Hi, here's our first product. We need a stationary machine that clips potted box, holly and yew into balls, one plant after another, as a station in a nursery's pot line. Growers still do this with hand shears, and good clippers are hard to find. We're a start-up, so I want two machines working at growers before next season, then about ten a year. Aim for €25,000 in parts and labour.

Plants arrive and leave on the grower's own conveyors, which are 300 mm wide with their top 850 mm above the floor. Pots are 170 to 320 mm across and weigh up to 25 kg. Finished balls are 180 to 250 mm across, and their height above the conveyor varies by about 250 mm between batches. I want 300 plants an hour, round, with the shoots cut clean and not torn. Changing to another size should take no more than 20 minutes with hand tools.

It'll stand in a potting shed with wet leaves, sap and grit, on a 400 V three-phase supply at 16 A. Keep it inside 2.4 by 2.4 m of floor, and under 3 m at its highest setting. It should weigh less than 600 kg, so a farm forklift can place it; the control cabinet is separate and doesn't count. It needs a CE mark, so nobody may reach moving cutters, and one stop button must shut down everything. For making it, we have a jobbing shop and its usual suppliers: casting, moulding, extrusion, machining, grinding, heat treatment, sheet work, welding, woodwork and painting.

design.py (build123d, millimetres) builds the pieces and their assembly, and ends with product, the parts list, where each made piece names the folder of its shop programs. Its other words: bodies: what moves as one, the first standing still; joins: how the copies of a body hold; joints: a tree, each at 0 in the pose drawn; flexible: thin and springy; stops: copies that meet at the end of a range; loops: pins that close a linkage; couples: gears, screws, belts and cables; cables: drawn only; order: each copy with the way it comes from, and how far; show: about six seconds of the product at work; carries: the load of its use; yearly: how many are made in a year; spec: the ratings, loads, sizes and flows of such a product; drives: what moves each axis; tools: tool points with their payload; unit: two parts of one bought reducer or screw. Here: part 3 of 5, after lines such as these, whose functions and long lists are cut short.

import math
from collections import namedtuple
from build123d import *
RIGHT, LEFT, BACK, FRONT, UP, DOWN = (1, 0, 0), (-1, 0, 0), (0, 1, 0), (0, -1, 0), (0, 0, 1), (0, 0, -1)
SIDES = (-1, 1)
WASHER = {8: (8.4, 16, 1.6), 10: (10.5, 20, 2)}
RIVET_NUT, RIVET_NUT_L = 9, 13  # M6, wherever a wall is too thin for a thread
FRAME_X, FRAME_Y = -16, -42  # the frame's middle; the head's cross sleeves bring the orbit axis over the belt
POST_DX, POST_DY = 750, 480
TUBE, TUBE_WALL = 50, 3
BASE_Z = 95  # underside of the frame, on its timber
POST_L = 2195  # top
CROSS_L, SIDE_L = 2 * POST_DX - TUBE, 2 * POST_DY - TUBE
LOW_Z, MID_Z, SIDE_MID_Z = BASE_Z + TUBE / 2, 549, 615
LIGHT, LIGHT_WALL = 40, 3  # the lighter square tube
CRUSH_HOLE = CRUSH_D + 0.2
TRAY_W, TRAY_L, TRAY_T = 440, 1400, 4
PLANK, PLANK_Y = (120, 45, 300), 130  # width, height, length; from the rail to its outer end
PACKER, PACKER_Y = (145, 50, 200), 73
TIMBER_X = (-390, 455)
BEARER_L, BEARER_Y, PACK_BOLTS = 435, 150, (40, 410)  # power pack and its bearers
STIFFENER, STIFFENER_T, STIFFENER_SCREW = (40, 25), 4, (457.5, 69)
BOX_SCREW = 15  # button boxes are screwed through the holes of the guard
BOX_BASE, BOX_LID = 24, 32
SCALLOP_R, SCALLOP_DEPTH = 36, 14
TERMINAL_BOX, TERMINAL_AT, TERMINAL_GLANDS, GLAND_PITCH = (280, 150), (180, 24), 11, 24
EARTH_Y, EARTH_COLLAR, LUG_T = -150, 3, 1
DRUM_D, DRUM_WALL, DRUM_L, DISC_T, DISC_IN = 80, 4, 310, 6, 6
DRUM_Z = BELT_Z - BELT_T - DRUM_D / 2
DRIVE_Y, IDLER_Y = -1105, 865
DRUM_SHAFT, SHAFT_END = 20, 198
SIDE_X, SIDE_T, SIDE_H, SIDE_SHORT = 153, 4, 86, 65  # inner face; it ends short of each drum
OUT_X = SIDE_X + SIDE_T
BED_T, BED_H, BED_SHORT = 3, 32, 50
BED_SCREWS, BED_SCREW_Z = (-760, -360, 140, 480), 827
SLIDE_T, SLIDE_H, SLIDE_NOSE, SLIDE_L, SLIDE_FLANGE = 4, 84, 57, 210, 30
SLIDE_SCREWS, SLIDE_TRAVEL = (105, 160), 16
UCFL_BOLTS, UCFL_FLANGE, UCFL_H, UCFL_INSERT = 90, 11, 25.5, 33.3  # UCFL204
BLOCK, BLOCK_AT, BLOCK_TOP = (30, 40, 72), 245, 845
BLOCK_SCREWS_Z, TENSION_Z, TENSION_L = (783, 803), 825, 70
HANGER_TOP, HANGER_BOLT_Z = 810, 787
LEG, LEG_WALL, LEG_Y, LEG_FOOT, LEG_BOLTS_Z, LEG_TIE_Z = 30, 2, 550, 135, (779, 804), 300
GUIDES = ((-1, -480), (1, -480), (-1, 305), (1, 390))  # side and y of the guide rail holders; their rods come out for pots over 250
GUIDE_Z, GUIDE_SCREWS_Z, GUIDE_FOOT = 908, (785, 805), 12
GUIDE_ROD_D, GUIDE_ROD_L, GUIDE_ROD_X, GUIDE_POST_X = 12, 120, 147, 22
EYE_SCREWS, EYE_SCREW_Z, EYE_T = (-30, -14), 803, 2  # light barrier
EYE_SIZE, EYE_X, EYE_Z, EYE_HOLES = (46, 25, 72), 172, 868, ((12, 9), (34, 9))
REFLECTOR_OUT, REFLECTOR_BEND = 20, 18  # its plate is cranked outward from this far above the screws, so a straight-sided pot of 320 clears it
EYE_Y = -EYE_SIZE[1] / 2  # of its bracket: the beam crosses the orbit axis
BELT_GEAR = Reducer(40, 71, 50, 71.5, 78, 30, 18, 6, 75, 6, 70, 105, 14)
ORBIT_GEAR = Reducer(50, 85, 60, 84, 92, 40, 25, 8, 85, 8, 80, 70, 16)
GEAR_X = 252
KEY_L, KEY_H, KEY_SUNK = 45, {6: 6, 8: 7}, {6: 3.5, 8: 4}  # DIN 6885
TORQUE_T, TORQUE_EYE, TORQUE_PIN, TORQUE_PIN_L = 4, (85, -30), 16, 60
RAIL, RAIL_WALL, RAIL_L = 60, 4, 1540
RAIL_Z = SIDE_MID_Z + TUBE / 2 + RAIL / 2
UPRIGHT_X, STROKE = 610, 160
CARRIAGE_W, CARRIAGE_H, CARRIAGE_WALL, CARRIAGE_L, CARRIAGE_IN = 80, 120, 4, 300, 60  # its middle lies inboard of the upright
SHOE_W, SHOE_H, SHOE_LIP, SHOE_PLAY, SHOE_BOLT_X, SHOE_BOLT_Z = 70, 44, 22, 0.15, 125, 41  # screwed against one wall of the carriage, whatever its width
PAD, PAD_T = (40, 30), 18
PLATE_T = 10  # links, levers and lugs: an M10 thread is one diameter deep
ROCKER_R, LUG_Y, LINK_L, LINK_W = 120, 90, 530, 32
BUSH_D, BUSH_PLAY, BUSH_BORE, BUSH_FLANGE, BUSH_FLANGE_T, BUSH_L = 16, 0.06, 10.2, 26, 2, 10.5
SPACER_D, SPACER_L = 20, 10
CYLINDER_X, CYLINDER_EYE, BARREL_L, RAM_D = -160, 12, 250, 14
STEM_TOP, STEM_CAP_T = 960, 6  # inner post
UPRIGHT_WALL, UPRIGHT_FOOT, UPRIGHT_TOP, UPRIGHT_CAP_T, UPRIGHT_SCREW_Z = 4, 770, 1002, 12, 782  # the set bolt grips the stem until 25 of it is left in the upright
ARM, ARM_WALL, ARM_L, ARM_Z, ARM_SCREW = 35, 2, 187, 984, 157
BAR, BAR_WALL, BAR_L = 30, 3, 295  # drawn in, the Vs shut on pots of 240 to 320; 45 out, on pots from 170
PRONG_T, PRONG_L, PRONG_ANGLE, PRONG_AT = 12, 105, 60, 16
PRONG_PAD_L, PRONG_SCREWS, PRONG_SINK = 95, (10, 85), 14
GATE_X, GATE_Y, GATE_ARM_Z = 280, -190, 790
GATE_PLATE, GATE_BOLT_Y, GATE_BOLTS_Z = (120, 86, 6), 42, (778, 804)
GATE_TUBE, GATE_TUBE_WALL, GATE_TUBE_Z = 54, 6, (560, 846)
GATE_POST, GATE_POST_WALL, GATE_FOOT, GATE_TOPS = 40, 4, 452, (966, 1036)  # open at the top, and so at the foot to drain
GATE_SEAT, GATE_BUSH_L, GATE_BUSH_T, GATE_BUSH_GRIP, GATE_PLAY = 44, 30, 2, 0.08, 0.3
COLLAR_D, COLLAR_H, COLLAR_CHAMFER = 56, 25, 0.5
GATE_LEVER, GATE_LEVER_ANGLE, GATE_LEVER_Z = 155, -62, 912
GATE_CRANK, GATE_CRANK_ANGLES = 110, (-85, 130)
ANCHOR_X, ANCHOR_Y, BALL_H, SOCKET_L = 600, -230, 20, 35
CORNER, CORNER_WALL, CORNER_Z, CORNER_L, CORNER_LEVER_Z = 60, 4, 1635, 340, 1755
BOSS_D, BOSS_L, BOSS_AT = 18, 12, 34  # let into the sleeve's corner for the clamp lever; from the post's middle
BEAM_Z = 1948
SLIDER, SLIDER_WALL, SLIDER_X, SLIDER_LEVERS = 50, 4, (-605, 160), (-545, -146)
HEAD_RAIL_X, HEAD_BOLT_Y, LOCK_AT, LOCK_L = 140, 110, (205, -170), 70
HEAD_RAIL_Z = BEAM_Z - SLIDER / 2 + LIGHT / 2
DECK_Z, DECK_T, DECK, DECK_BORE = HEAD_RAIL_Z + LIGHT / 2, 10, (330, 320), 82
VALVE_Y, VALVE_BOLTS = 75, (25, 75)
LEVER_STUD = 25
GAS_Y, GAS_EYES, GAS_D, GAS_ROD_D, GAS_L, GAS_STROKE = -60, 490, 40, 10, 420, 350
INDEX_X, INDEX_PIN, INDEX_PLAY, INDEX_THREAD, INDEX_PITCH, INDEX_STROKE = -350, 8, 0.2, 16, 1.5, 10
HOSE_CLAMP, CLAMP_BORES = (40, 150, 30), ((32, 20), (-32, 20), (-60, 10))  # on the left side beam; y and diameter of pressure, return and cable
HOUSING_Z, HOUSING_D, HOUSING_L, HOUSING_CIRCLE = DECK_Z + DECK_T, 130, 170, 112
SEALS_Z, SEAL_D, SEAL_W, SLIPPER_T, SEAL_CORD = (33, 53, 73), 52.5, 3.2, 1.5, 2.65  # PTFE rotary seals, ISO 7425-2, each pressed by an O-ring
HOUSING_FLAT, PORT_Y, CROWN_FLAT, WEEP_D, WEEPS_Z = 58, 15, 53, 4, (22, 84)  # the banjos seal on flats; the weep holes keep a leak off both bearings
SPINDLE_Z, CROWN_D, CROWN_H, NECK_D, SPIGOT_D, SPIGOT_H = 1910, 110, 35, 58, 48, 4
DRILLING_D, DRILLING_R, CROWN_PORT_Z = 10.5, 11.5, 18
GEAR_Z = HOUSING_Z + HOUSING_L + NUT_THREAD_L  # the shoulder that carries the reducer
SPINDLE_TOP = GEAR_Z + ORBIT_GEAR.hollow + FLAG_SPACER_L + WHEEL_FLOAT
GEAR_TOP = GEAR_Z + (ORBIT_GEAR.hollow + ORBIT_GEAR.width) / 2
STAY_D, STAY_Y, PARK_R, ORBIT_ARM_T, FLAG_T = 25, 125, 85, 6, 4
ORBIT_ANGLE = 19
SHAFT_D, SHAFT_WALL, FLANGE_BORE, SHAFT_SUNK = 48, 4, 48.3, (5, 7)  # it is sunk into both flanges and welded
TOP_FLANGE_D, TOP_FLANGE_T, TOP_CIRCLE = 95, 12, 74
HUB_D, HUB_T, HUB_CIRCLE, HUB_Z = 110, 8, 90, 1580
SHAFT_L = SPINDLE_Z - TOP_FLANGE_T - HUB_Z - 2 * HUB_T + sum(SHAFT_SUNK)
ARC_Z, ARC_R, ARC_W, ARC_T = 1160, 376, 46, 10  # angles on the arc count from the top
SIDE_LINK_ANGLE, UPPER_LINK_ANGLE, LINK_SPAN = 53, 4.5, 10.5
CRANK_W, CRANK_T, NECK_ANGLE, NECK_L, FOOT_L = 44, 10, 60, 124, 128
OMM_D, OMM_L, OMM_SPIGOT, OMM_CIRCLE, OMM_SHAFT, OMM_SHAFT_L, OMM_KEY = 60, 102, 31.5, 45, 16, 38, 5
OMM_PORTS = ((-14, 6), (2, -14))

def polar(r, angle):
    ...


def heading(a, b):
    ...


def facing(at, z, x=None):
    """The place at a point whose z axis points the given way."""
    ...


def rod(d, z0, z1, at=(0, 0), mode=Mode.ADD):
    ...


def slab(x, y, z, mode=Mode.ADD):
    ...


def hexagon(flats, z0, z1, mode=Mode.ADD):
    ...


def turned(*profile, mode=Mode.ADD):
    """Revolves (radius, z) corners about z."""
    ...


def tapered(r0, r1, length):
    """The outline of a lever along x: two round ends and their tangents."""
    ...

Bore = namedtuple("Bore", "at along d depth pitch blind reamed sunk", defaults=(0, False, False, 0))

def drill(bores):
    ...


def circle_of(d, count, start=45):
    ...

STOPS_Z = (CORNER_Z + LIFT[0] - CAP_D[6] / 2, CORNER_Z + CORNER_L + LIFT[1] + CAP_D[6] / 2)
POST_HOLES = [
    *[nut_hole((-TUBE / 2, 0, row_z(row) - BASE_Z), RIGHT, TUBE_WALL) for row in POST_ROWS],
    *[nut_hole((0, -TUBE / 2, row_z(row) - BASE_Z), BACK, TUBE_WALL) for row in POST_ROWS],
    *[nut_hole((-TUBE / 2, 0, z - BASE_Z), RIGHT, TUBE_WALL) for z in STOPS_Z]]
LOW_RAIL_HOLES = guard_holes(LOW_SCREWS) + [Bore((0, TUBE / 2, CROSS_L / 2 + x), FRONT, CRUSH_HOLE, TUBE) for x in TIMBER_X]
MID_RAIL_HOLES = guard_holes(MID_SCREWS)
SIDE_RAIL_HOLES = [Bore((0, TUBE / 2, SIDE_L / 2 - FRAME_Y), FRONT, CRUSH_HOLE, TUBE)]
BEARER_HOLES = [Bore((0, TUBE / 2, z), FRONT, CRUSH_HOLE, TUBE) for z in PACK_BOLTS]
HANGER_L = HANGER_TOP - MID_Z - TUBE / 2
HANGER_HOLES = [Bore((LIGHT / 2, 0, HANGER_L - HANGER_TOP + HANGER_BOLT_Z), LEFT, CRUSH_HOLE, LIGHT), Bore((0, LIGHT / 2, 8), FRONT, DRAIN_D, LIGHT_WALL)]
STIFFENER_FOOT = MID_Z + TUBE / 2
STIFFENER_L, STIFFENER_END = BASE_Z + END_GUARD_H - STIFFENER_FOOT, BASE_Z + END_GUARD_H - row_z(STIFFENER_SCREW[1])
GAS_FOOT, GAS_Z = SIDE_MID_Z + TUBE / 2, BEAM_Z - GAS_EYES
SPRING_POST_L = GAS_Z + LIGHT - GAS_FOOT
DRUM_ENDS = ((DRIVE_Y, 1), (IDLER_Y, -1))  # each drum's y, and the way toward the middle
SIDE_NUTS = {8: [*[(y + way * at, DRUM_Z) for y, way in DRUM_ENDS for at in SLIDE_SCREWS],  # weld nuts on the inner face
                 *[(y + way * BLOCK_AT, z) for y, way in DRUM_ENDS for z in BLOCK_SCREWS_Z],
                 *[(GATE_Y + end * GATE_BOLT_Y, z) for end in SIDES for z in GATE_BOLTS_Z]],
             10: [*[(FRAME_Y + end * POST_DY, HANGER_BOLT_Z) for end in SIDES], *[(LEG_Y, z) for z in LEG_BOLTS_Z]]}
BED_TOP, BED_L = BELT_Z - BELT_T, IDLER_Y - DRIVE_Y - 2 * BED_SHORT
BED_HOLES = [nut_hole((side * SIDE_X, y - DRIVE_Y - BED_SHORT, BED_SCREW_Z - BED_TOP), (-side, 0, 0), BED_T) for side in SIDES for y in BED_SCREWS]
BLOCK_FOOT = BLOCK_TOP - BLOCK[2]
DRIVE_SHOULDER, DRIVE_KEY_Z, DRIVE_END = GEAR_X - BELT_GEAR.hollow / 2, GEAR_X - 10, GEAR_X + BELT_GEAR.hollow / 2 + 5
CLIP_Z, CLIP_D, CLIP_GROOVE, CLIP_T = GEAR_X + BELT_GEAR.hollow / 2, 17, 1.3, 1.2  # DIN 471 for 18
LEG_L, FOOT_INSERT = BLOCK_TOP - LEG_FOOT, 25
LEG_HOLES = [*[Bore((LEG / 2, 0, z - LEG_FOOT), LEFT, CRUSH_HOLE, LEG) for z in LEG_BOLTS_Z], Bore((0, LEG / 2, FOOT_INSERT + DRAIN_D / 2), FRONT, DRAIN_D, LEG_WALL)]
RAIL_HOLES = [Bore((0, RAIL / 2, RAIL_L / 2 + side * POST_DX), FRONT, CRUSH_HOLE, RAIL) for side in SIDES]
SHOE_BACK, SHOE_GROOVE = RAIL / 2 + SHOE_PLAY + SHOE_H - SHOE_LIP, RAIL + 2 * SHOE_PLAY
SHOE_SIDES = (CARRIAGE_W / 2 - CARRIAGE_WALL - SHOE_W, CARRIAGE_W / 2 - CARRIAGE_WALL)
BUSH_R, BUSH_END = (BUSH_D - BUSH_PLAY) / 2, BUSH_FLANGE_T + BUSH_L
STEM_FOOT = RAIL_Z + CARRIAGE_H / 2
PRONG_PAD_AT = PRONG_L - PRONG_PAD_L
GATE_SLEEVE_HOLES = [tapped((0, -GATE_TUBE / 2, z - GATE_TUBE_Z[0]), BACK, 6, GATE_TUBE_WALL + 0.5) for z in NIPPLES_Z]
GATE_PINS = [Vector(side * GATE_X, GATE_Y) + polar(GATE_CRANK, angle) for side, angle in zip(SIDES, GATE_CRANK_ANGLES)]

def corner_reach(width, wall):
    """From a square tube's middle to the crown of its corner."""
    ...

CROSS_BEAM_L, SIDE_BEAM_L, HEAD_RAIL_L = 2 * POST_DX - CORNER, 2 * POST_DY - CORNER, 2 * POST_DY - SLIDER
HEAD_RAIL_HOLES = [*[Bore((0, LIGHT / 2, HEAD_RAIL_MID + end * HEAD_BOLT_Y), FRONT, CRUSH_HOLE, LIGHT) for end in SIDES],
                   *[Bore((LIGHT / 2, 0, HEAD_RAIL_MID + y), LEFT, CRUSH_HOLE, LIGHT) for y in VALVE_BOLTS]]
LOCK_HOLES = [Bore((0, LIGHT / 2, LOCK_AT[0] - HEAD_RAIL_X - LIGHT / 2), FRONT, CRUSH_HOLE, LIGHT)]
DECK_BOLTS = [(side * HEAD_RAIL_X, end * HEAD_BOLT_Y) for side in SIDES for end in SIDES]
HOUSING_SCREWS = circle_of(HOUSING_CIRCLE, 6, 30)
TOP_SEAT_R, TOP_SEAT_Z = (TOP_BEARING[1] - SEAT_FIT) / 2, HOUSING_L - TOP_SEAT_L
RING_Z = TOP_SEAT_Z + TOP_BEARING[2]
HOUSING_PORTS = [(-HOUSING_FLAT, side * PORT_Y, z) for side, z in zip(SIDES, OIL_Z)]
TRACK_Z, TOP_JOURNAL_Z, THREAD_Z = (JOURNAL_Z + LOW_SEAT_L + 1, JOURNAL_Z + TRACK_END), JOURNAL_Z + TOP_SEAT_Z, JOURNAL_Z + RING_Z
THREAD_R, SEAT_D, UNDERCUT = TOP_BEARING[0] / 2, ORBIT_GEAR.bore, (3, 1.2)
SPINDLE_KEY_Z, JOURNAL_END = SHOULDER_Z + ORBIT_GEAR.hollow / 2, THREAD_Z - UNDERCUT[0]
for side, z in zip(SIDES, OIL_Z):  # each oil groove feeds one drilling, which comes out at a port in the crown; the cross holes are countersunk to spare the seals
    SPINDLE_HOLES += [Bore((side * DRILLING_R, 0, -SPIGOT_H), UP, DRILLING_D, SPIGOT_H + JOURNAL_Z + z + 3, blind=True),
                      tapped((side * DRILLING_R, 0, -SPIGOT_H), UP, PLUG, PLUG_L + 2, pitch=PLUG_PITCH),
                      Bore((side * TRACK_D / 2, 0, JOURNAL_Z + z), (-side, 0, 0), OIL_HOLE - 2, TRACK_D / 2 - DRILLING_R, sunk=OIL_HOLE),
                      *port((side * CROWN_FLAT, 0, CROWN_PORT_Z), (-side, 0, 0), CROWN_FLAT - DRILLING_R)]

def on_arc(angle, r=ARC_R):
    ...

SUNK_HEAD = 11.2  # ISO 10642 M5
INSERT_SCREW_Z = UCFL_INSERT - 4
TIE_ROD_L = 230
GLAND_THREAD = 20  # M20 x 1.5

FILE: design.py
def box_base(size, depth=BOX_BASE):
    """z points away from the guard, and y is up."""
    with BuildPart() as base:
        with BuildSketch():
            RectangleRounded(*size, 6)
        extrude(amount=depth)
        slab((12 - size[0] / 2, size[0] / 2 - 12), (12 - size[1] / 2, size[1] / 2 - 8), (3, depth), Mode.SUBTRACT)
        for side in SIDES:
            rod(12, 0, 19, (side * BOX_SCREW, 0))
            rod(6, 0, 17, (side * BOX_SCREW, 0), Mode.SUBTRACT)
        drill([Bore((0, size[1] / 2, BOX_BASE / 2), FRONT, GLAND_THREAD, 9)])
    return base.part


def box_lid(size, button, label=None):
    with BuildPart() as lid:
        with BuildSketch():
            RectangleRounded(*size, 6)
        extrude(amount=BOX_LID)
        fillet(lid.edges().group_by(Axis.Z)[-1], 3)
        slab((14 - size[0] / 2, size[0] / 2 - 14), (14 - size[1] / 2, size[1] / 2 - 14), (0, BOX_LID - 3), Mode.SUBTRACT)
        for x in SIDES:
            for y in SIDES:  # the lid's own screws
                rod(8, BOX_LID - 4, BOX_LID, (x * (size[0] / 2 - 9), y * (size[1] / 2 - 9)), Mode.SUBTRACT)
                rod(6, BOX_LID - 4, BOX_LID - 1, (x * (size[0] / 2 - 9), y * (size[1] / 2 - 9)))
        rod(22.3, 0, BOX_LID, button, Mode.SUBTRACT)
        with Locations(facing((0, size[1] / 2, -SCALLOP_R + SCALLOP_DEPTH), FRONT)):  # the scallop round the gland
            rod(2 * SCALLOP_R, 0, 3, mode=Mode.SUBTRACT)
        if label:
            slab((label[0] - 11, label[0] + 11), (label[1] - 10, label[1] + 10), (BOX_LID, BOX_LID + 0.8))
    return lid.part


START_BUTTON, START_LABEL = (-13, -4), (17, -2)


def make_stop_button():
    with BuildPart() as button:
        turned((0, -26), (11.15, -26), (11.15, 0), (14.5, 0), (14.5, 14), (19, 16), (19, 30), (15, 34), (0, 36))
    return button.part


def make_start_button():
    with BuildPart() as button:
        turned((0, -26), (11.15, -26), (11.15, 0), (15, 0), (14.5, 10), (12, 10), (12, 8), (0, 8))
    return button.part


def make_cable_gland():
    with BuildPart() as gland:
        rod(GLAND_THREAD, -8, 0)
        hexagon(23, 0, 4)
        turned((0, 4), (11, 4), (11, 18), (7, 24), (0, 24))
        rod(8.2, -8, 24, mode=Mode.SUBTRACT)
    return gland.part


def make_earth_stud():
    with BuildPart() as stud:
        rod(14, 0, EARTH_COLLAR)
        rod(6, 0, EARTH_COLLAR + 11)
    return stud.part


def make_ring_lug():
    """The wire leaves toward +x."""
    with BuildPart() as lug:
        extrude(tapered(5.5, 2.5, 12), LUG_T)
        rod(6.5, 0, LUG_T, mode=Mode.SUBTRACT)
        with Locations(facing((0, 0, 3.2), RIGHT)):
            rod(6.4, 10, 22)
            rod(4.6, 12, 22, mode=Mode.SUBTRACT)
    return lug.part


GLANDS_X = [GLAND_PITCH * (k - (TERMINAL_GLANDS - 1) / 2) for k in range(TERMINAL_GLANDS)]


def make_terminal_box():
    """Terminals inside, a gland for each cable below, and the multipole inlet for the cabinet's cable."""
    w, h = TERMINAL_BOX
    with BuildPart() as box:
        with BuildSketch():
            RectangleRounded(w, h, 8)
        extrude(amount=80)
        slab((4 - w / 2, w / 2 - 4), (4 - h / 2, h / 2 - 4), (4, 76), Mode.SUBTRACT)
        slab((-85, 85), (15, 55), (4, 45))
        for side in SIDES:
            rod(12, 0, 19, (side * 4 * BOX_SCREW, 0))
            rod(6, 0, 17, (side * 4 * BOX_SCREW, 0), Mode.SUBTRACT)
        for x in GLANDS_X:
            with Locations(facing((x, -h / 2, 45), FRONT)):
                rod(20, 0, 22)
                rod(10.5, -5, 22, mode=Mode.SUBTRACT)
        slab((w / 2, w / 2 + 30), (-55, 55), (20, 63))
    return box.part


# ---- Layout: where each copy stands, the body it moves with, what joins it, and how it goes in
# Pivot bolts, the knives' studs, and all screws that turn with the spindle go in with medium thread locker.
PLACES, BODIES, JOINS = {}, {"frame": []}, []


def place(piece, body, *spots):
    """Notes copies of a piece, and gives their names."""
    first = len(PLACES.setdefault(piece, [])) + 1
    PLACES[piece] += spots
    names = [f"{piece}-{first + k}" for k in range(len(spots))]
    BODIES.setdefault(body, []).extend(names)
    return names


def spot(copy):
    piece, _, number = copy.rpartition("-")
    return PLACES[piece][int(number) - 1]


def point(at, local=(0, 0, 0)):
    return [round(v, 3) for v in (at * Pos(*local)).position]


def way(at, local=UP):
    return [round(v, 5) for v in ((at * Pos(*local)).position - at.position).normalized()]


def join(kind, these, those):
    JOINS.extend([a, b, kind] for a in these for b in those)


def put(copies, toward=UP, travel=60):
    return [{"put": list(copies), "from": list(toward), "travel": travel}]


def fit(copies, travel=30, local=UP):
    """Each copy comes in along its own axis."""
    ways = {}
    for copy in copies:
        ways.setdefault(tuple(v + 0.0 for v in way(spot(copy), local)), []).append(copy)
    return [step for toward, names in ways.items() for step in put(names, toward, travel)]


def one_by_one(copies):
    return [step for copy in copies for step in fit([copy])]


def group(name, steps, toward=UP, travel=60):
    return [{"group": name, "steps": steps}, *put(["@" + name], toward, travel)]


def crush_tubes(body, members, holes):
    """Welds a tube into each through hole of these members, and gives the steps."""
    tubes = []
    for member in members:
        for bore in holes:
            if bore.d == CRUSH_HOLE:
                tubes += place("Head crush tube" if body == "head" else f"Crush tube {bore.depth}", body, spot(member) * facing(bore.at, bore.along))
                join("weld", tubes[-1:], [member])
    return fit(tubes, RAIL + 5, DOWN)


def rivet_nuts(members, holes):
    """Sets a nut in each nut hole of these members, and gives the steps."""
    nuts = []
    for member in members:
        for bore in holes:
            if bore.d == RIVET_NUT:
                nuts += place("Rivet nut", "frame", spot(member) * facing(bore.at, -Vector(bore.along)))
                join("crimp", nuts[-1:], [member])
    return fit(nuts, RIVET_NUT_L + 2)


def lying(at, along):
    """A tube that runs level from a point, with its y up."""
    return facing(at, along, Vector(UP).cross(Vector(along)))


def hung(at, along, out, thick):
    """Upright sheet on a face at that point, with its x along the face."""
    z = Vector(along).cross(Vector(UP))
    return facing(Vector(at) + Vector(out) * (thick if z.dot(Vector(out)) < 0 else 0), z, along)


def outside(side, y, z, out=0.0, x=BACK):
    """On a side of the conveyor, looking outward."""
    return facing((side * (OUT_X + out), y, z), (side, 0, 0), x)


def pivot(body, under, bolt="Bolt M10x25"):
    """A bush that a bolt and washer clamp under a plate: the bush, and the steps that follow the link."""
    at = facing(under, DOWN, RIGHT)
    end = at * Pos(0, 0, BUSH_END)
    return place("Pivot bush", body, at), fit(place("Washer M10", body, end)) + fit(place(bolt, body, end * Pos(0, 0, WASHER[10][2])), 45)


# Frame: MIG welded in a jig, then painted
CORNERS = [Pos(FRAME_X + x * POST_DX, FRAME_Y + y * POST_DY) * Rot(Z=90 * k) for k, (x, y) in enumerate(((-1, -1), (1, -1), (1, 1), (-1, 1)))]
posts = place("Post", "frame", *[at * Pos(0, 0, BASE_Z) for at in CORNERS])
low_rails, mid_rails = (place(piece, "frame", *[lying((FRAME_X + end * CROSS_L / 2, FRAME_Y + end * POST_DY, z), (-end, 0, 0)) for end in SIDES]) for piece, z in (("Low rail", LOW_Z), ("Mid rail", MID_Z)))
sills, side_rails = (place(piece, "frame", *[lying((FRAME_X + side * POST_DX, FRAME_Y - SIDE_L / 2, z), BACK) for side in SIDES]) for piece, z in (("Sill", LOW_Z), ("Side rail", SIDE_MID_Z)))
bearers = place("Bearer", "frame", *[lying((FRAME_X - POST_DX - TUBE / 2, end * BEARER_Y, LOW_Z), LEFT) for end in SIDES])
hangers = place("Hanger", "frame", *[Pos(side * (OUT_X + LIGHT / 2), FRAME_Y + end * POST_DY, MID_Z + TUBE / 2) for end in SIDES for side in SIDES])
tray = place("Tray", "frame", Pos(0, 0, BASE_Z - TRAY_T))
for k, (near_far, left_right) in enumerate(zip((posts[:2], posts[2:]), (posts[::3], posts[1:3]))):
    join("weld", [low_rails[k], mid_rails[k]], near_far)
    join("weld", [sills[k], side_rails[k]], left_right)
    join("weld", hangers[2 * k:2 * k + 2], [mid_rails[k]])
join("weld", bearers, sills[:1])
join("weld", tray, low_rails)
RAIL_ENDS = [FRAME_X + side * POST_DX for side in SIDES]
STIFFENER_X = POST_DX - STIFFENER_SCREW[0] - STIFFENER[1] / 2
stiffeners = place("Guard stiffener", "frame", *[facing((FRAME_X + side * STIFFENER_X, FRAME_Y - POST_DY - TUBE / 2, STIFFENER_FOOT + STIFFENER_L * (side > 0)), (0, 0, -side), BACK) for side in SIDES])
join("weld", stiffeners, mid_rails[:1])
spring_posts = place("Spring post", "frame", *[Pos(x, GAS_Y, GAS_FOOT) for x in RAIL_ENDS])
GAS_FEET = [facing((x - side * LIGHT / 2, GAS_Y, GAS_Z), (-side, 0, 0), UP) for side, x in zip(SIDES, RAIL_ENDS)]
post_pads = place("Post pad", "frame", *GAS_FEET)
spring_plugs = place("Spring post plug", "frame", *[spot(post) * Pos(0, 0, SPRING_POST_L) for post in spring_posts])
for post, pad, plug, side_rail in zip(spring_posts, post_pads, spring_plugs, side_rails):
    join("weld", [pad, side_rail], [post])
    join("press", [plug], [post])
EARTH = facing((RAIL_ENDS[1] + TUBE / 2, EARTH_Y, LOW_Z), RIGHT, UP)
earth_stud = place("Earth stud", "frame", EARTH)
join("weld", earth_stud, sills[1:])
STACKS = [(FRAME_X - end * x, end) for end in SIDES for x in TIMBER_X]
planks = place("Plank", "frame", *[lying((x, FRAME_Y + end * (POST_DY + PLANK_Y), PLANK[1] / 2), (0, -end, 0)) for x, end in STACKS])
packers = place("Packer", "frame", *[lying((x, FRAME_Y + end * (POST_DY + PACKER_Y), PLANK[1] + PACKER[1] / 2), (0, -end, 0)) for x, end in STACKS])
hanger_plugs = place("Hanger plug", "frame", *[spot(hanger) * Pos(0, 0, HANGER_L) for hanger in hangers])
for plug, hanger in zip(hanger_plugs, hangers):
    join("press", [plug], [hanger])
ORDER = (put(planks) + put(packers)
         + group("frame", put(posts) + put(low_rails, DOWN, 80) + put(sills, DOWN, 80) + put(mid_rails, UP, 100) + put(side_rails, UP, 100) + put(hangers) + put(bearers) + put(tray, DOWN)
                 + crush_tubes("frame", low_rails, LOW_RAIL_HOLES) + crush_tubes("frame", side_rails, SIDE_RAIL_HOLES) + crush_tubes("frame", bearers, BEARER_HOLES)
                 + crush_tubes("frame", hangers[::2], HANGER_HOLES) + crush_tubes("frame", hangers[1::2], HANGER_HOLES)
                 + put(stiffeners) + put(spring_posts) + fit(post_pads) + fit(earth_stud), UP, 100)
         + fit(place("Coach screw", "frame", *[Pos(x, FRAME_Y + end * POST_DY, BASE_Z + TUBE) for x, end in STACKS]), 140) + fit(spring_plugs + hanger_plugs)
         + rivet_nuts(posts, POST_HOLES) + rivet_nuts(low_rails, LOW_RAIL_HOLES) + rivet_nuts(mid_rails, MID_RAIL_HOLES))

# Centring: two carriages on a rail, tied by a rocker
CARRIAGES = {"left": Pos(-UPRIGHT_X, 0, 0), "right": Rot(Z=180) * Pos(-UPRIGHT_X, 0, 0)}
LUG_Z, PAD_Z = RAIL_Z - CARRIAGE_H / 2 - PLATE_T, RAIL_Z - RAIL / 2 - PAD_T
rail = place("Centring rail", "frame", lying((FRAME_X - RAIL_L / 2, 0, RAIL_Z), RIGHT))
pads = place("Pivot pad", "frame", Pos(0, 0, PAD_Z), facing((CYLINDER_X, -RAIL / 2, RAIL_Z), FRONT, RIGHT))
join("weld", pads, rail)
slideway = put(rail) + crush_tubes("frame", rail, RAIL_HOLES) + put(pads[:1], DOWN) + put(pads[1:], FRONT)
Arm = namedtuple("Arm", "bar bar_bolt upright upright_bolt height_screw stem stem_cap")
arm_steps, ARMS = [], {}

for hand, at in CARRIAGES.items():
    body, axis = hand + " carriage", at * Pos(CARRIAGE_IN, 0, RAIL_Z)
    carriage = place("Carriage", body, axis * lying((-CARRIAGE_L / 2, 0, 0), RIGHT))
    lug = place("Carriage lug", body, at * Pos(0, 0, LUG_Z) * Rot(Z=90))
    stem, stem_cap = place("Stem", body, at * Pos(0, 0, STEM_FOOT)), place("Stem cap", body, at * Pos(0, 0, STEM_TOP))
    join("weld", lug + stem, carriage)
    join("weld", stem_cap, stem)
    steps = put(carriage) + put(lug, DOWN) + put(stem) + put(stem_cap)
    if hand == "left":  # the cylinder pushes this carriage
        pad = place("Pivot pad", body, facing((-UPRIGHT_X, -CARRIAGE_W / 2, RAIL_Z), FRONT, RIGHT))
        join("weld", pad, carriage)
        steps += put(pad, FRONT)
    else:  # and this one works the pot gate
        anchor_arm = place("Anchor arm", body, lying((ANCHOR_X, -CARRIAGE_W / 2, RAIL_Z), FRONT))
        anchor_post = place("Anchor post", body, Pos(ANCHOR_X, ANCHOR_Y, RAIL_Z + LIGHT / 2))
        anchor_cap = place("Anchor cap", body, Pos(ANCHOR_X, ANCHOR_Y, GATE_LEVER_Z))
        join("weld", anchor_arm, carriage + anchor_post)
        join("weld", anchor_cap, anchor_post)
        steps += put(anchor_arm, FRONT) + put(anchor_post) + put(anchor_cap)
    shoes = place("Slide shoe", body, axis * Pos(0, 0, -SHOE_BACK), axis * facing((0, 0, SHOE_BACK), DOWN, LEFT))
    through = [axis * facing((end * SHOE_BOLT_X, SHOE_SIDES[0], up * SHOE_BOLT_Z), FRONT) for end in SIDES for up in SIDES]
    steps += put(shoes, way(at, LEFT), CARRIAGE_L + 5) + fit(place("Washer M8", body, *through)) + fit(place("Screw M8x90", body, *[seat * Pos(0, 0, WASHER[8][2]) for seat in through]), 95)
    steps += fit(place("Lock nut M8", body, *[seat * facing((0, 0, -SHOE_W - CARRIAGE_WALL), DOWN) for seat in through]))
    slideway += group(body, steps, way(at, LEFT), 420)

    body = hand + " upright"
    upright, upright_cap = place("Upright", body, at * Pos(0, 0, UPRIGHT_FOOT)), place("Upright cap", body, at * Pos(0, 0, UPRIGHT_TOP))
    arm_tube = place("Arm tube", body, at * lying((TUBE / 2, 0, ARM_Z), RIGHT))
    arm_nut = place("Weld nut M8", body, at * Pos(TUBE / 2 + ARM_SCREW, 0, ARM_Z + ARM / 2))
    upright_nut = place("Weld nut M8", body, at * facing((-TUBE / 2, 0, UPRIGHT_SCREW_Z), LEFT))
    join("weld", upright_cap + arm_tube + upright_nut, upright)
    join("weld", arm_nut, arm_tube)
    bar = place("Arm bar", hand + " arm", at * lying((TUBE / 2, 0, ARM_Z), RIGHT))
    roots = [at * facing((TUBE / 2 + BAR_L - PRONG_AT, end * BAR / 2, ARM_Z), polar(1, end * PRONG_ANGLE), polar(1, end * (PRONG_ANGLE - 90))) for end in SIDES]
    prongs = place("Prong", hand + " arm", *roots)
    prong_pads = place("Prong pad", hand + " arm", *[root * Pos(0, 0, PRONG_PAD_AT) for root in roots])
    pad_screws = place("Sunk screw M5x25", hand + " arm", *[spot(pad) * facing(((BAR - PRONG_SINK + SUNK_HEAD) / 2, 0, z), RIGHT) for pad in prong_pads for z in PRONG_SCREWS])
    join("weld", prongs, bar)
    arm_bolt = place("Bolt M8x20", body, at * Pos(TUBE / 2 + ARM_SCREW, 0, ARM_Z + BAR / 2 + 20))
    arm_steps += group(body, put(upright) + put(upright_cap) + fit(arm_tube) + fit(arm_nut + upright_nut), UP, 220)
    height_screw = place("Height screw", body, at * Pos(0, 0, STEM_TOP + STEM_CAP_T) * Rot(Z=180 if hand == "left" else -75))
    upright_bolt = place("Bolt M8x20", body, at * facing((-LIGHT / 2 - 20, 0, UPRIGHT_SCREW_Z), LEFT))
    arm_steps += fit(height_screw, 60) + fit(upright_bolt)
    arm_steps += group(hand + " arm", put(bar) + fit(prongs) + fit(prong_pads, 20) + fit(pad_screws, 26), way(at, RIGHT), ARM_L + 10) + fit(arm_bolt)
    ARMS[hand] = Arm(bar[0], arm_bolt[0], upright[0], upright_bolt[0], height_screw[0], stem[0], stem_cap[0])

LUG_PIN = Vector(-UPRIGHT_X, LUG_Y)
ROCKER_ANGLE = heading(Vector(), LUG_PIN) - math.degrees(math.acos((ROCKER_R ** 2 + LUG_PIN.length ** 2 - LINK_L ** 2) / (2 * ROCKER_R * LUG_PIN.length)))
ROCKER_PIN, ROCKER_Z = polar(ROCKER_R, ROCKER_ANGLE), LUG_Z - 0.1
LINK_Z = ROCKER_Z - BUSH_FLANGE_T - PLATE_T - 0.1
bush, bolting = pivot("frame", (0, 0, PAD_Z - SPACER_L), "Bolt M10x35")
slideway += put(place("Spacer", "frame", Pos(0, 0, PAD_Z - SPACER_L)), DOWN) + fit(bush) + put(place("Rocker", "rocker", Pos(0, 0, ROCKER_Z) * Rot(Z=ROCKER_ANGLE)), DOWN) + bolting
for hand, turn in (("left", Rot(Z=0)), ("right", Rot(Z=180))):
    lug_bush, lug_bolting = pivot(hand + " carriage", point(turn, LUG_PIN + (0, 0, LUG_Z)))
    rocker_bush, rocker_bolting = pivot("rocker", point(turn, ROCKER_PIN + (0, 0, ROCKER_Z)))
    link = place("Centring link", hand + " link", turn * Pos(LUG_PIN + (0, 0, LINK_Z)) * Rot(Z=heading(LUG_PIN, ROCKER_PIN)))
    slideway += fit(lug_bush + rocker_bush) + put(link, DOWN) + lug_bolting + rocker_bolting
CYLINDER_Y = -CARRIAGE_W / 2 - PAD_T - CYLINDER_EYE / 2
EYES = (("frame", CYLINDER_X, "Bolt M10x35"), ("left carriage", -UPRIGHT_X, "Bolt M10x25"))
barrel = place("Cylinder barrel", "frame", facing((CYLINDER_X, CYLINDER_Y, RAIL_Z), LEFT, DOWN))
ram = place("Cylinder ram", "left carriage", facing((-UPRIGHT_X, CYLINDER_Y, RAIL_Z), RIGHT, DOWN))
slideway += fit(place("Spacer", "frame", facing((CYLINDER_X, -RAIL / 2 - PAD_T, RAIL_Z), FRONT))) + put(barrel + ram, FRONT)
for body, x, bolt in EYES:
    at = facing((x, CYLINDER_Y - CYLINDER_EYE / 2, RAIL_Z), FRONT)
    slideway += fit(place("Washer M10", body, at)) + fit(place(bolt, body, at * Pos(0, 0, WASHER[10][2])), 45)
ORDER += group("slideway", slideway, UP, 100) + fit(place("Bolt M10x130", "frame", *[Pos(x, 0, RAIL_Z + RAIL / 2) for x in RAIL_ENDS]), 140)
ORDER += fit(place("Lock nut M10", "frame", *[facing((x, 0, SIDE_MID_Z - TUBE / 2), DOWN) for x in RAIL_ENDS]))

# Conveyor: built on the bench and lowered between the hangers
bed = place("Bed", "frame", Pos(0, DRIVE_Y + BED_SHORT, BED_TOP))
conveyor_sides = place("Conveyor side", "frame", facing((-OUT_X, 0, DRUM_Z), RIGHT, BACK), facing((SIDE_X, 0, DRUM_Z), RIGHT, BACK))
conveyor = put(bed) + rivet_nuts(bed, BED_HOLES)
for side, plate in zip(SIDES, conveyor_sides):
    nuts = [nut for d, spots in SIDE_NUTS.items() for nut in place(f"Weld nut M{d}", "frame", *[facing((side * SIDE_X, y, z), (-side, 0, 0), BACK) for y, z in spots])]
    join("weld", nuts, [plate])
    spots = [(y, z) for at, y in GUIDES if at == side for z in GUIDE_SCREWS_Z] + [(EYE_Y + y, EYE_SCREW_Z) for y in EYE_SCREWS]
    sleeves = place("Rivet nut", "frame", *[outside(side, y, z) for y, z in spots])
    join("crimp", sleeves, [plate])
    conveyor += group(plate + " with its nuts", put([plate]) + fit(nuts) + fit(sleeves), (side, 0, 0))
conveyor += fit(place("Bolt M6x16", "frame", *[outside(side, y, BED_SCREW_Z) for side in SIDES for y in BED_SCREWS]))
drum_tubes = []
for (y, inward), body, piece in zip(DRUM_ENDS, ("drive drum", "idler drum"), ("Drive shaft", "Idler shaft")):
    axis = facing((0, y, DRUM_Z), RIGHT, UP)
    shaft, tube = place(piece, body, axis), place("Drum tube", body, axis * Pos(0, 0, -DRUM_L / 2))
    discs = place("Drum disc", body, *[facing((side * (DRUM_L / 2 - DISC_IN - DISC_T), y, DRUM_Z), (side, 0, 0)) for side in SIDES])
    join("weld", discs, tube + shaft)
    drum_tubes += tube
    conveyor += group(body, put(tube) + fit(discs) + put(shaft, RIGHT, 400), (0, -inward, 0), 100)
belt = place("Belt", "frame", Pos(0, (DRIVE_Y + IDLER_Y) / 2, DRUM_Z))
conveyor += [{"put": belt, "in_place": "wound"}]  # threaded round the drums and spliced, as a new one is later
for (y, inward), body in zip(DRUM_ENDS, ("drive drum", "idler drum")):
    for side in SIDES:
        at = outside(side, y, DRUM_Z, x=(0, inward, 0))
        face, slide = at * Pos(0, 0, SLIDE_T), place("Bearing slide", "frame", at)
        studs = place("Weld stud M10x25", "frame", *[face * Pos(end * UCFL_BOLTS / 2, 0) for end in SIDES])  # nothing stands out toward the belt's edge
        join("weld", studs, slide)
        steps = put(slide) + fit(studs)
        if (side, y) == (1, DRIVE_Y):
            pin = place("Torque pin", "frame", face * Pos(*TORQUE_EYE))
            join("weld", pin, slide)
            steps += fit(pin)
        steps += fit(place("Flange bearing", "frame", face) + place("Bearing insert", body, face), 40)
        steps += fit(place("Nut M10", "frame", *[face * Pos(end * UCFL_BOLTS / 2, 0, UCFL_FLANGE) for end in SIDES]))
        conveyor += group(slide[0] + " with its bearing", steps, (side, 0, 0), 160)
        conveyor += fit(place("Washer M8", "frame", *[face * Pos(x, 0) for x in SLIDE_SCREWS])) + fit(place("Bolt M8x20", "frame", *[face * Pos(x, 0, WASHER[8][2]) for x in SLIDE_SCREWS]))
        conveyor += fit(place("Set screw M6x6", body, face * facing((0, DRUM_SHAFT / 2 + 6, INSERT_SCREW_Z), BACK)))
        x, block_y = side * (OUT_X + BLOCK[0] / 2), y + inward * BLOCK_AT
        conveyor += put(place("Tension block", "frame", Pos(x, block_y, BLOCK_FOOT)), (side, 0, 0))
        conveyor += fit(place("Bolt M8x45", "frame", *[outside(side, block_y, z, BLOCK[0]) for z in BLOCK_SCREWS_Z]), 50)
        lock = place("Thin nut M10", "frame", facing((x, block_y + inward * BLOCK[1] / 2, TENSION_Z), (0, inward, 0), UP))
        conveyor += fit(lock, 20) + fit(place("Bolt M10x70", "frame", facing((x, y + inward * (SLIDE_L + TENSION_L), TENSION_Z), (0, inward, 0), UP)), TENSION_L + 5)
LEGS = [Pos(side * (OUT_X + LEG / 2), LEG_Y, LEG_FOOT) for side in SIDES]
legs, leg_tie, feet = place("Leg", "frame", *LEGS), place("Leg tie", "frame", lying((-OUT_X, LEG_Y, LEG_TIE_Z), RIGHT)), place("Levelling foot", "frame", *LEGS)
join("weld", leg_tie, legs)
leg_plugs = place("Leg plug", "frame", *[at * Pos(0, 0, LEG_L) for at in LEGS])
for foot, plug, leg in zip(feet, leg_plugs, legs):
    join("press", [foot, plug], [leg])
ORDER += group("legs", put(legs) + put(leg_tie) + crush_tubes("frame", legs, LEG_HOLES) + put(feet, DOWN) + put(leg_plugs), BACK, 200) + group("conveyor", conveyor, UP, 300)
ORDER += fit(place("Bolt M10x55", "frame", *[outside(side, FRAME_Y + end * POST_DY, HANGER_BOLT_Z, LIGHT) for side in SIDES for end in SIDES]), 60)
ORDER += fit(place("Bolt M10x45", "frame", *[outside(side, LEG_Y, z, LEG) for side in SIDES for z in LEG_BOLTS_Z]), 50)

GEAR = Pos(GEAR_X, DRIVE_Y, DRUM_Z)
WORM = GEAR * facing((0, 0, BELT_GEAR.centres), BACK, LEFT)
gearmotor = (place("Belt reducer", "frame", GEAR) + place("Belt wheel", "drive drum", GEAR * facing((0, 0, 0), RIGHT, UP)) + place("Belt worm", "belt rotor", WORM)
             + place("Reducer cap", "frame", WORM * Pos(0, 0, -BELT_GEAR.half - 2)) + place("Belt motor", "frame", WORM * Pos(0, 0, BELT_GEAR.flange_at))
             + place("Belt motor rotor", "belt rotor", WORM * Pos(0, 0, BELT_GEAR.flange_at)))
ARM_FACE = GEAR * facing((-BELT_GEAR.width / 2 - TORQUE_T, 0, 0), RIGHT, BACK)
ORDER += fit(place("Key 6", "drive drum", GEAR * Pos(DRIVE_KEY_Z - GEAR_X, 0, BELT_GEAR.bore / 2 - KEY_SUNK[6])))
ORDER += group("gearmotor", put(gearmotor) + put(place("Torque arm", "frame", ARM_FACE), LEFT)
               + fit(place("Bolt M6x16", "frame", *[ARM_FACE * facing((*at, 0), DOWN) for at in circle_of(BELT_GEAR.circle, 4)])), RIGHT, 100)
ORDER += [{"put": place("Circlip", "drive drum", facing((CLIP_Z, DRIVE_Y, DRUM_Z), RIGHT)), "in_place": "opened"}]

for side, y in GUIDES:
    at = Pos(side * OUT_X, y, GUIDE_Z) * Rot(Z=90 - 90 * side)
    end = at * facing((GUIDE_ROD_X - OUT_X, 0, 0), RIGHT, UP)
    guide_rod, clamp = place("Guide rod", "frame", end), place("Rail clamp", "frame", end)
    join("clamp", clamp, guide_rod)
    ORDER += put(place("Guide bracket", "frame", at), UP, 150) + fit(place("Screw M6x25", "frame", *[outside(side, y, z, GUIDE_FOOT) for z in GUIDE_SCREWS_Z]))
    ORDER += group(guide_rod[0] + " with its clamp", put(guide_rod) + fit(clamp, 30, DOWN), (-side, 0, 0), GUIDE_ROD_L)
    ORDER += fit(place("Set screw M6x6", "frame", at * Pos(GUIDE_POST_X, 0, GUIDE_ROD_D / 2 + 6)))
CELL = Pos(EYE_X, EYE_Y, EYE_Z)
reflector_plate = place("Reflector plate", "frame", facing((-OUT_X - EYE_T, EYE_Y, EYE_SCREW_Z), RIGHT, BACK))
reflector = place("Reflector", "frame", facing((-OUT_X - REFLECTOR_OUT, 0, EYE_Z + 40), RIGHT, BACK))
join("glue", reflector, reflector_plate)
ORDER += group("light barrier", put(place("Sensor bracket", "frame", facing((OUT_X, EYE_Y, EYE_SCREW_Z), FRONT, RIGHT)))
               + put(place("Photocell", "frame", CELL) + place("Photocell cover", "frame", CELL * Pos(EYE_SIZE[0], 0)), BACK)
               + fit(place("Screw M4x12", "frame", *[CELL * facing((x, -EYE_T, z), FRONT) for x, z in EYE_HOLES])), UP, 100)
ORDER += group("reflector", put(reflector_plate) + fit(reflector), UP, 100) + fit(place("Bolt M6x16", "frame", *[outside(side, EYE_Y + y, EYE_SCREW_Z, EYE_T) for side in SIDES for y in EYE_SCREWS]), 50)  # from beyond the reflector plate's crank


# Pot gate: the right carriage turns the right post, and a cross link turns the left one the other way
def collar(body, at):
    """A collar, and the step that sets its screw on the post."""
    return place("Collar", body, at), fit(place("Set screw M8x8", body, at * facing((GATE_POST / 2 + 8, 0, COLLAR_H / 2), RIGHT)))


gate_bushes, gate_bolting = [], []
for side, hand, angle in zip(SIDES, ("left", "right"), GATE_CRANK_ANGLES):
    body, at = hand + " gate", Pos(side * GATE_X, GATE_Y)
    plate = place("Gate plate", "frame", hung((side * OUT_X, GATE_Y, DRUM_Z), BACK, (side, 0, 0), GATE_PLATE[2]))
    arm = place("Gate arm", "frame", lying((side * (OUT_X + GATE_PLATE[2]), GATE_Y, GATE_ARM_Z), (side, 0, 0)))
    sleeve = place("Gate sleeve", "frame", at * Pos(0, 0, GATE_TUBE_Z[0]))
    bushes = place("Gate bush", "frame", *[at * facing((0, 0, z), (0, 0, up)) for z, up in zip(GATE_TUBE_Z, SIDES)])
    join("weld", arm, plate + sleeve)
    join("press", bushes, sleeve)
    steps = put(plate) + fit(arm) + put(sleeve, (side, 0, 0)) + fit(bushes, 40) + put(place(hand.capitalize() + " gate post", body, at * Pos(0, 0, GATE_FOOT)), UP, 420)
    steps += fit(place("Grease nipple", "frame", *[spot(sleeve[0]) * facing(bore.at, FRONT) for bore in GATE_SLEEVE_HOLES]))
    for z, toward in ((GATE_TUBE_Z[1] + GATE_BUSH_T, UP), (GATE_TUBE_Z[0] - GATE_BUSH_T - COLLAR_H - 0.3, DOWN)):
        hub, setting = collar(body, at * Pos(0, 0, z) * Rot(Z=90))
        steps += put(hub, toward, 200) + setting
    for piece, z, turn, toward in [("Gate crank", GATE_FOOT, angle, DOWN)] + [("Gate lever", GATE_LEVER_Z, GATE_LEVER_ANGLE, UP)] * (side > 0):
        lever = place(piece, body, at * Pos(0, 0, z) * Rot(Z=turn))
        hub, setting = collar(body, at * Pos(0, 0, z + PLATE_T) * Rot(Z=turn + 180))
        join("weld", hub, lever)
        steps += group(lever[0] + " with its hub", put(lever) + put(hub), toward, 130) + setting
    ORDER += group(body, steps, (side, 0, 0), 40) + fit(place("Bolt M8x20", "frame", *[outside(side, GATE_Y + end * GATE_BOLT_Y, z, GATE_PLATE[2]) for end in SIDES for z in GATE_BOLTS_Z]))
    bush, bolting = pivot(body, GATE_PINS[side > 0] + (0, 0, GATE_FOOT))
    gate_bushes, gate_bolting = gate_bushes + bush, gate_bolting + bolting
GATE_LINK_Z = GATE_FOOT - BUSH_FLANGE_T - PLATE_T - 0.15
ORDER += fit(gate_bushes) + put(place("Gate link", "gate link", Pos(GATE_PINS[0] + (0, 0, GATE_LINK_Z)) * Rot(Z=heading(*GATE_PINS))), DOWN) + gate_bolting
BALLS = [at + (0, 0, GATE_LEVER_Z + PLATE_T + BALL_H) for at in (Vector(GATE_X, GATE_Y) + polar(GATE_LEVER, GATE_LEVER_ANGLE), Vector(ANCHOR_X, ANCHOR_Y))]
TIE = (BALLS[1] - BALLS[0]).normalized()
steps = put(place("Tie rod", "gate rod", facing((BALLS[0] + BALLS[1] + TIE * TIE_ROD_L) / 2, TIE)))
for body, at, toward in zip(("right gate", "right carriage"), BALLS, (TIE, -TIE)):
    steps += put(place("Thin nut M10", "gate rod", facing(at + toward * SOCKET_L, toward)), tuple(-toward), 30)
    steps += put(place("Ball stud", body, Pos(at - (0, 0, BALL_H))) + place("Ball socket", "gate rod", facing(at, UP, toward)), tuple(-toward), 30)
ORDER += group("tie rod", steps, UP, 30) + arm_steps

# Head frame: it slides on the posts, and the cross sleeves slide on its beams
corner_sleeves = place("Corner sleeve", "head frame", *[at * Pos(0, 0, CORNER_Z) for at in CORNERS])
BEAMS_Y = [FRAME_Y + end * POST_DY for end in SIDES]
cross_beams = place("Cross beam", "head frame", *[lying((FRAME_X - CROSS_BEAM_L / 2, y, BEAM_Z), RIGHT) for y in BEAMS_Y])
side_beams = place("Side beam", "head frame", *[lying((x, FRAME_Y - SIDE_BEAM_L / 2, BEAM_Z), BACK) for x in RAIL_ENDS])
cross_sleeves = place("Cross sleeve", "head", *[lying((SLIDER_X[0], y, BEAM_Z), RIGHT) for y in BEAMS_Y])
head_rails = place("Head rail", "head", *[lying((side * HEAD_RAIL_X, FRAME_Y - HEAD_RAIL_L / 2, HEAD_RAIL_Z), BACK) for side in SIDES])
lock_lug = place("Lock lug", "head", lying((HEAD_RAIL_X + LIGHT / 2, LOCK_AT[1], HEAD_RAIL_Z), RIGHT))
CORNER_AXES = [at * facing((0, 0, CORNER_LEVER_Z), polar(1, 45), DOWN) for at in CORNERS]
SLIDER_AXES = [facing((x, y, BEAM_Z), DOWN, (0.15, -1, 0)) for y in BEAMS_Y for x in SLIDER_LEVERS]
bosses = place("Lever boss", "head frame", *[at * Pos(0, 0, BOSS_AT) for at in CORNER_AXES])
slider_nuts = place("Weld nut M10", "head", *[at * Pos(0, 0, SLIDER / 2) for at in SLIDER_AXES])
join("weld", head_rails, cross_sleeves)
join("weld", lock_lug, head_rails[1:])
for k, (near_far, left_right) in enumerate(zip((corner_sleeves[:2], corner_sleeves[2:]), (corner_sleeves[::3], corner_sleeves[1:3]))):
    join("weld", [cross_beams[k]], near_far)
    join("weld", [side_beams[k]], left_right)
    join("weld", slider_nuts[2 * k:2 * k + 2], [cross_sleeves[k]])
for boss, sleeve in zip(bosses, corner_sleeves):
    join("weld", [boss], [sleeve])
INDEX, CLAMP = facing((INDEX_X, BEAMS_Y[0] - SLIDER / 2, BEAM_Z), FRONT, RIGHT), lying((RAIL_ENDS[0] - LIGHT / 2, 0, BEAM_Z), LEFT)
index_pad, clamp_pad = place("Index pad", "head", INDEX), place("Beam pad", "head frame", CLAMP)
join("weld", index_pad, cross_sleeves[:1])
join("weld", clamp_pad, side_beams[:1])
GAS_TOPS = [at * Pos(GAS_EYES, 0) for at in GAS_FEET]
beam_pads = place("Beam pad", "head frame", *[at * Rot(Z=90) for at in GAS_TOPS])
for pad, beam in zip(beam_pads, side_beams):
    join("weld", [pad], [beam])
across_levers = place("Clamp lever", "head", *[at * Pos(0, 0, LIGHT / 2 + LEVER_STUD) for at in SLIDER_AXES])
height_levers = place("Clamp lever", "head frame", *[at * Pos(0, 0, corner_reach(TUBE, TUBE_WALL) + LEVER_STUD) for at in CORNER_AXES])
low_stops, high_stops = (place("Screw M6x16", "frame", *[at * facing((-TUBE / 2, 0, z), LEFT) for at in CORNERS]) for z in STOPS_Z)
post_plugs = place("Post plug", "frame", *[at * Pos(0, 0, BASE_Z + POST_L) for at in CORNERS])
for plug, post in zip(post_plugs, posts):
    join("press", [plug], [post])
ORDER += fit(low_stops) + group("head frame", put(cross_sleeves) + put(head_rails) + fit(lock_lug) + crush_tubes("head", head_rails, HEAD_RAIL_HOLES) + crush_tubes("head", lock_lug, LOCK_HOLES)
                                + fit(slider_nuts + index_pad) + put(cross_beams, RIGHT, 950) + put(corner_sleeves) + put(side_beams) + fit(bosses) + fit(beam_pads + clamp_pad), UP, 700)
plunger, index_pin = place("Index plunger", "head", INDEX * Pos(0, 0, PAD_T)), place("Index pin", "index pin", INDEX * Pos(0, 0, PAD_T))
ORDER += fit(height_levers + across_levers) + fit(plunger + index_pin, 40) + fit(place("Hose clamp", "head frame", CLAMP * Pos(0, 0, PAD_T)))
ORDER += fit(place("Bolt M10x55", "head frame", CLAMP * Pos(0, 0, PAD_T + HOSE_CLAMP[0])), 60)
for foot, top in zip(GAS_FEET, GAS_TOPS):  # fitted at full length, with the head hoisted
    middle, outer = PAD_T + CYLINDER_EYE / 2, Pos(0, 0, PAD_T + CYLINDER_EYE)
    ORDER += put(place("Gas spring", "head frame", top * facing((0, 0, middle), LEFT, BACK)) + place("Gas spring rod", "frame", foot * facing((0, 0, middle), RIGHT, BACK)), way(foot), 40)
    for body, at in (("frame", foot * outer), ("head frame", top * outer)):
        ORDER += fit(place("Washer M10", body, at)) + fit(place("Bolt M10x25", body, at * Pos(0, 0, WASHER[10][2])))
ORDER += fit(high_stops) + fit(post_plugs)
VALVES = Pos(-HEAD_RAIL_X - LIGHT / 2, VALVE_Y, HEAD_RAIL_Z)
ORDER += put(place("Valve block", "head", VALVES), LEFT) + fit(place("Bolt M10x55", "head", *[facing((LIGHT / 2 - HEAD_RAIL_X, y, HEAD_RAIL_Z), RIGHT) for y in VALVE_BOLTS]), 60)

# Orbit: union, spindle and drive are built on the deck, which is then lowered onto the head rails
ORBIT = Rot(Z=ORBIT_ANGLE)
SPINDLE, UNION = ORBIT * Pos(0, 0, SPINDLE_Z), Pos(0, 0, HOUSING_Z)
housing, spindle = place("Union housing", "head", UNION), place("Spindle", "spindle", SPINDLE)
steps = put(housing)
for z in SEALS_Z:  # folded into their grooves
    energiser, seal = place("Seal energiser", "head", UNION * Pos(0, 0, z)), place("Union seal", "head", UNION * Pos(0, 0, z - SEAL_W / 2 + 0.1))
    join("press", energiser, housing + seal)
    steps += [{"put": energiser, "in_place": "opened"}, {"put": seal, "in_place": "opened"}]
BEARINGS = []
for piece, z in (("Lower bearing", 0), ("Spindle bearing", TOP_SEAT_Z)):
    outer, inner = place(piece + " outer", "head", UNION * Pos(0, 0, z)), place(piece + " inner", "spindle", UNION * Pos(0, 0, z))
    join("press", outer, housing)
    join("press", inner, spindle)
    BEARINGS.append(outer + inner)
steps += put(place("Deck", "head", Pos(0, 0, DECK_Z)), DOWN) + fit(place("Screw M8x25", "head", *[facing((*at, DECK_Z), DOWN) for at in HOUSING_SCREWS]))
plugs = place("Oil plug", "spindle", *[SPINDLE * facing((side * DRILLING_R, 0, -SPIGOT_H), DOWN) for side in SIDES])
steps += group("spindle", put(spindle) + fit(plugs) + put(BEARINGS[0], UP, 310), DOWN, 320) + put(BEARINGS[1], UP, 160)
steps += [{"put": place("Bore circlip", "head", UNION * Pos(0, 0, RING_Z)), "in_place": "opened"}]
steps += fit(place("Spindle nut", "spindle", SPINDLE * Pos(0, 0, THREAD_Z)), 140) + fit(place("Key 8", "spindle", SPINDLE * facing((SEAT_D / 2 - KEY_SUNK[8], 0, SPINDLE_KEY_Z), RIGHT, UP)))
ORBIT_BOX = facing((0, 0, GEAR_Z + ORBIT_GEAR.hollow / 2), RIGHT, DOWN)
ORBIT_WORM = ORBIT_BOX * facing((0, 0, ORBIT_GEAR.centres), BACK, LEFT)
ORBIT_MOTOR = ORBIT_WORM * Pos(0, 0, ORBIT_GEAR.flange_at)
steps += put(place("Orbit reducer", "head", ORBIT_BOX) + place("Orbit wheel", "spindle", SPINDLE * Pos(0, 0, SPINDLE_KEY_Z)) + place("Orbit worm", "orbit rotor", ORBIT_WORM)
             + place("Orbit reducer cap", "head", ORBIT_WORM * Pos(0, 0, -ORBIT_GEAR.half - 2)) + place("Orbit motor", "head", ORBIT_MOTOR) + place("Orbit motor shaft", "orbit rotor", ORBIT_MOTOR), UP, 120)
ORBIT_ARM = Pos(0, 0, GEAR_TOP) * Rot(Z=-90)
ARM_TOP, PARKED = ORBIT_ARM * Pos(0, 0, ORBIT_ARM_T), Pos(0, 0, SPINDLE_TOP) * Rot(Z=-90)
FLAG = ORBIT * PARKED  # it meets the switch with the arc square across the belt, where the plant passes between the knives
steps += put(place("Torque stay", "head", Pos(0, -STAY_Y, HOUSING_Z)), FRONT) + fit(place("Bolt M10x25", "head", facing((0, -STAY_Y, DECK_Z), DOWN)))
steps += fit(place("Orbit torque arm", "head", ORBIT_ARM)) + fit(place("Bolt M8x16", "head", *[ARM_TOP * Pos(*at) for at in circle_of(ORBIT_GEAR.circle, 4)]) + place("Bolt M10x25", "head", ARM_TOP * Pos(STAY_Y, 0)))
PARK = PARKED * Pos(PARK_R, 0, -2)
steps += put(place("Park switch", "head", PARK), UP, 70) + fit(place("Switch nut", "head", ORBIT_ARM * facing((PARK_R, 0, 0), DOWN)), 50)
steps += fit(place("Flag spacer", "spindle", Pos(0, 0, GEAR_Z + ORBIT_GEAR.hollow))) + fit(place("Park flag", "spindle", FLAG)) + fit(place("Bolt M10x20", "spindle", FLAG * Pos(0, 0, FLAG_T)))
UNION_PORTS = [UNION * facing(at, LEFT, UP) for at in HOUSING_PORTS]
CROWN_PORTS = [SPINDLE * facing((side * CROWN_FLAT, 0, CROWN_PORT_Z), (side, 0, 0), DOWN) for side in SIDES]
ORBIT_ELBOWS = [ORBIT_MOTOR * Pos(*at, OMM_L) * Rot(Z=-115) for at in OMM_PORTS]
steps += fit(place("Banjo elbow", "head", *UNION_PORTS) + place("Banjo elbow", "spindle", *CROWN_PORTS), 15) + fit(place("Hose elbow", "head", *ORBIT_ELBOWS), 15)
ORDER += group("orbit drive", steps, UP, 120) + fit(place("Bolt M10x50", "head", *[facing((*at, DECK_Z - LIGHT), DOWN) for at in DECK_BOLTS]), 55)
ORDER += fit(place("Deck lever", "head", facing((*LOCK_AT, DECK_Z - LIGHT), DOWN, (-0.2, 1, 0))), 55)

SHAFT_TOP = SPINDLE * Pos(0, 0, -TOP_FLANGE_T)
top_flange, shaft = place("Top flange", "spindle", SHAFT_TOP), place("Hanging shaft", "spindle", SHAFT_TOP * Pos(0, 0, SHAFT_SUNK[1] - SHAFT_L))
foot_flange, hub = place("Foot flange", "spindle", ORBIT * Pos(0, 0, HUB_Z + HUB_T)), place("Hub", "spindle", ORBIT * Pos(0, 0, HUB_Z))
ARC = ORBIT * facing((0, 0, ARC_Z), FRONT, RIGHT)
arc = place("Arc", "spindle", ARC * Pos(0, 0, -ARC_T / 2))
join("weld", shaft, top_flange + foot_flange)
join("weld", arc, hub)
ORDER += group("hanging shaft", put(foot_flange) + put(shaft) + put(top_flange), DOWN) + one_by_one(place("Bolt M8x25", "spindle", *[SHAFT_TOP * facing((*at, 0), DOWN) for at in circle_of(TOP_CIRCLE, 4)]))
ORDER += group("arc", put(arc) + put(hub), DOWN) + one_by_one(place("Bolt M8x20", "spindle", *[ORBIT * facing((*at, HUB_Z), DOWN) for at in circle_of(HUB_CIRCLE, 4)]))

# Cutters: the upper link is the side link turned over about a radius of the arc
SIDE_LINK = Pos(on_arc(SIDE_LINK_ANGLE)) * Rot(Z=-NECK_ANGLE)
TURN_OVER = Rot(Z=(SIDE_LINK_ANGLE + UPPER_LINK_ANGLE) / 2) * Rot(Y=180) * Rot(Z=-(SIDE_LINK_ANGLE + UPPER_LINK_ANGLE) / 2)
REEL_PHASE = 5
Cutter = namedtuple("Cutter", "at link arc_bolts reach_bolts holder motor shaft elbows knife")
CUTTERS, hose_ends = {}, []
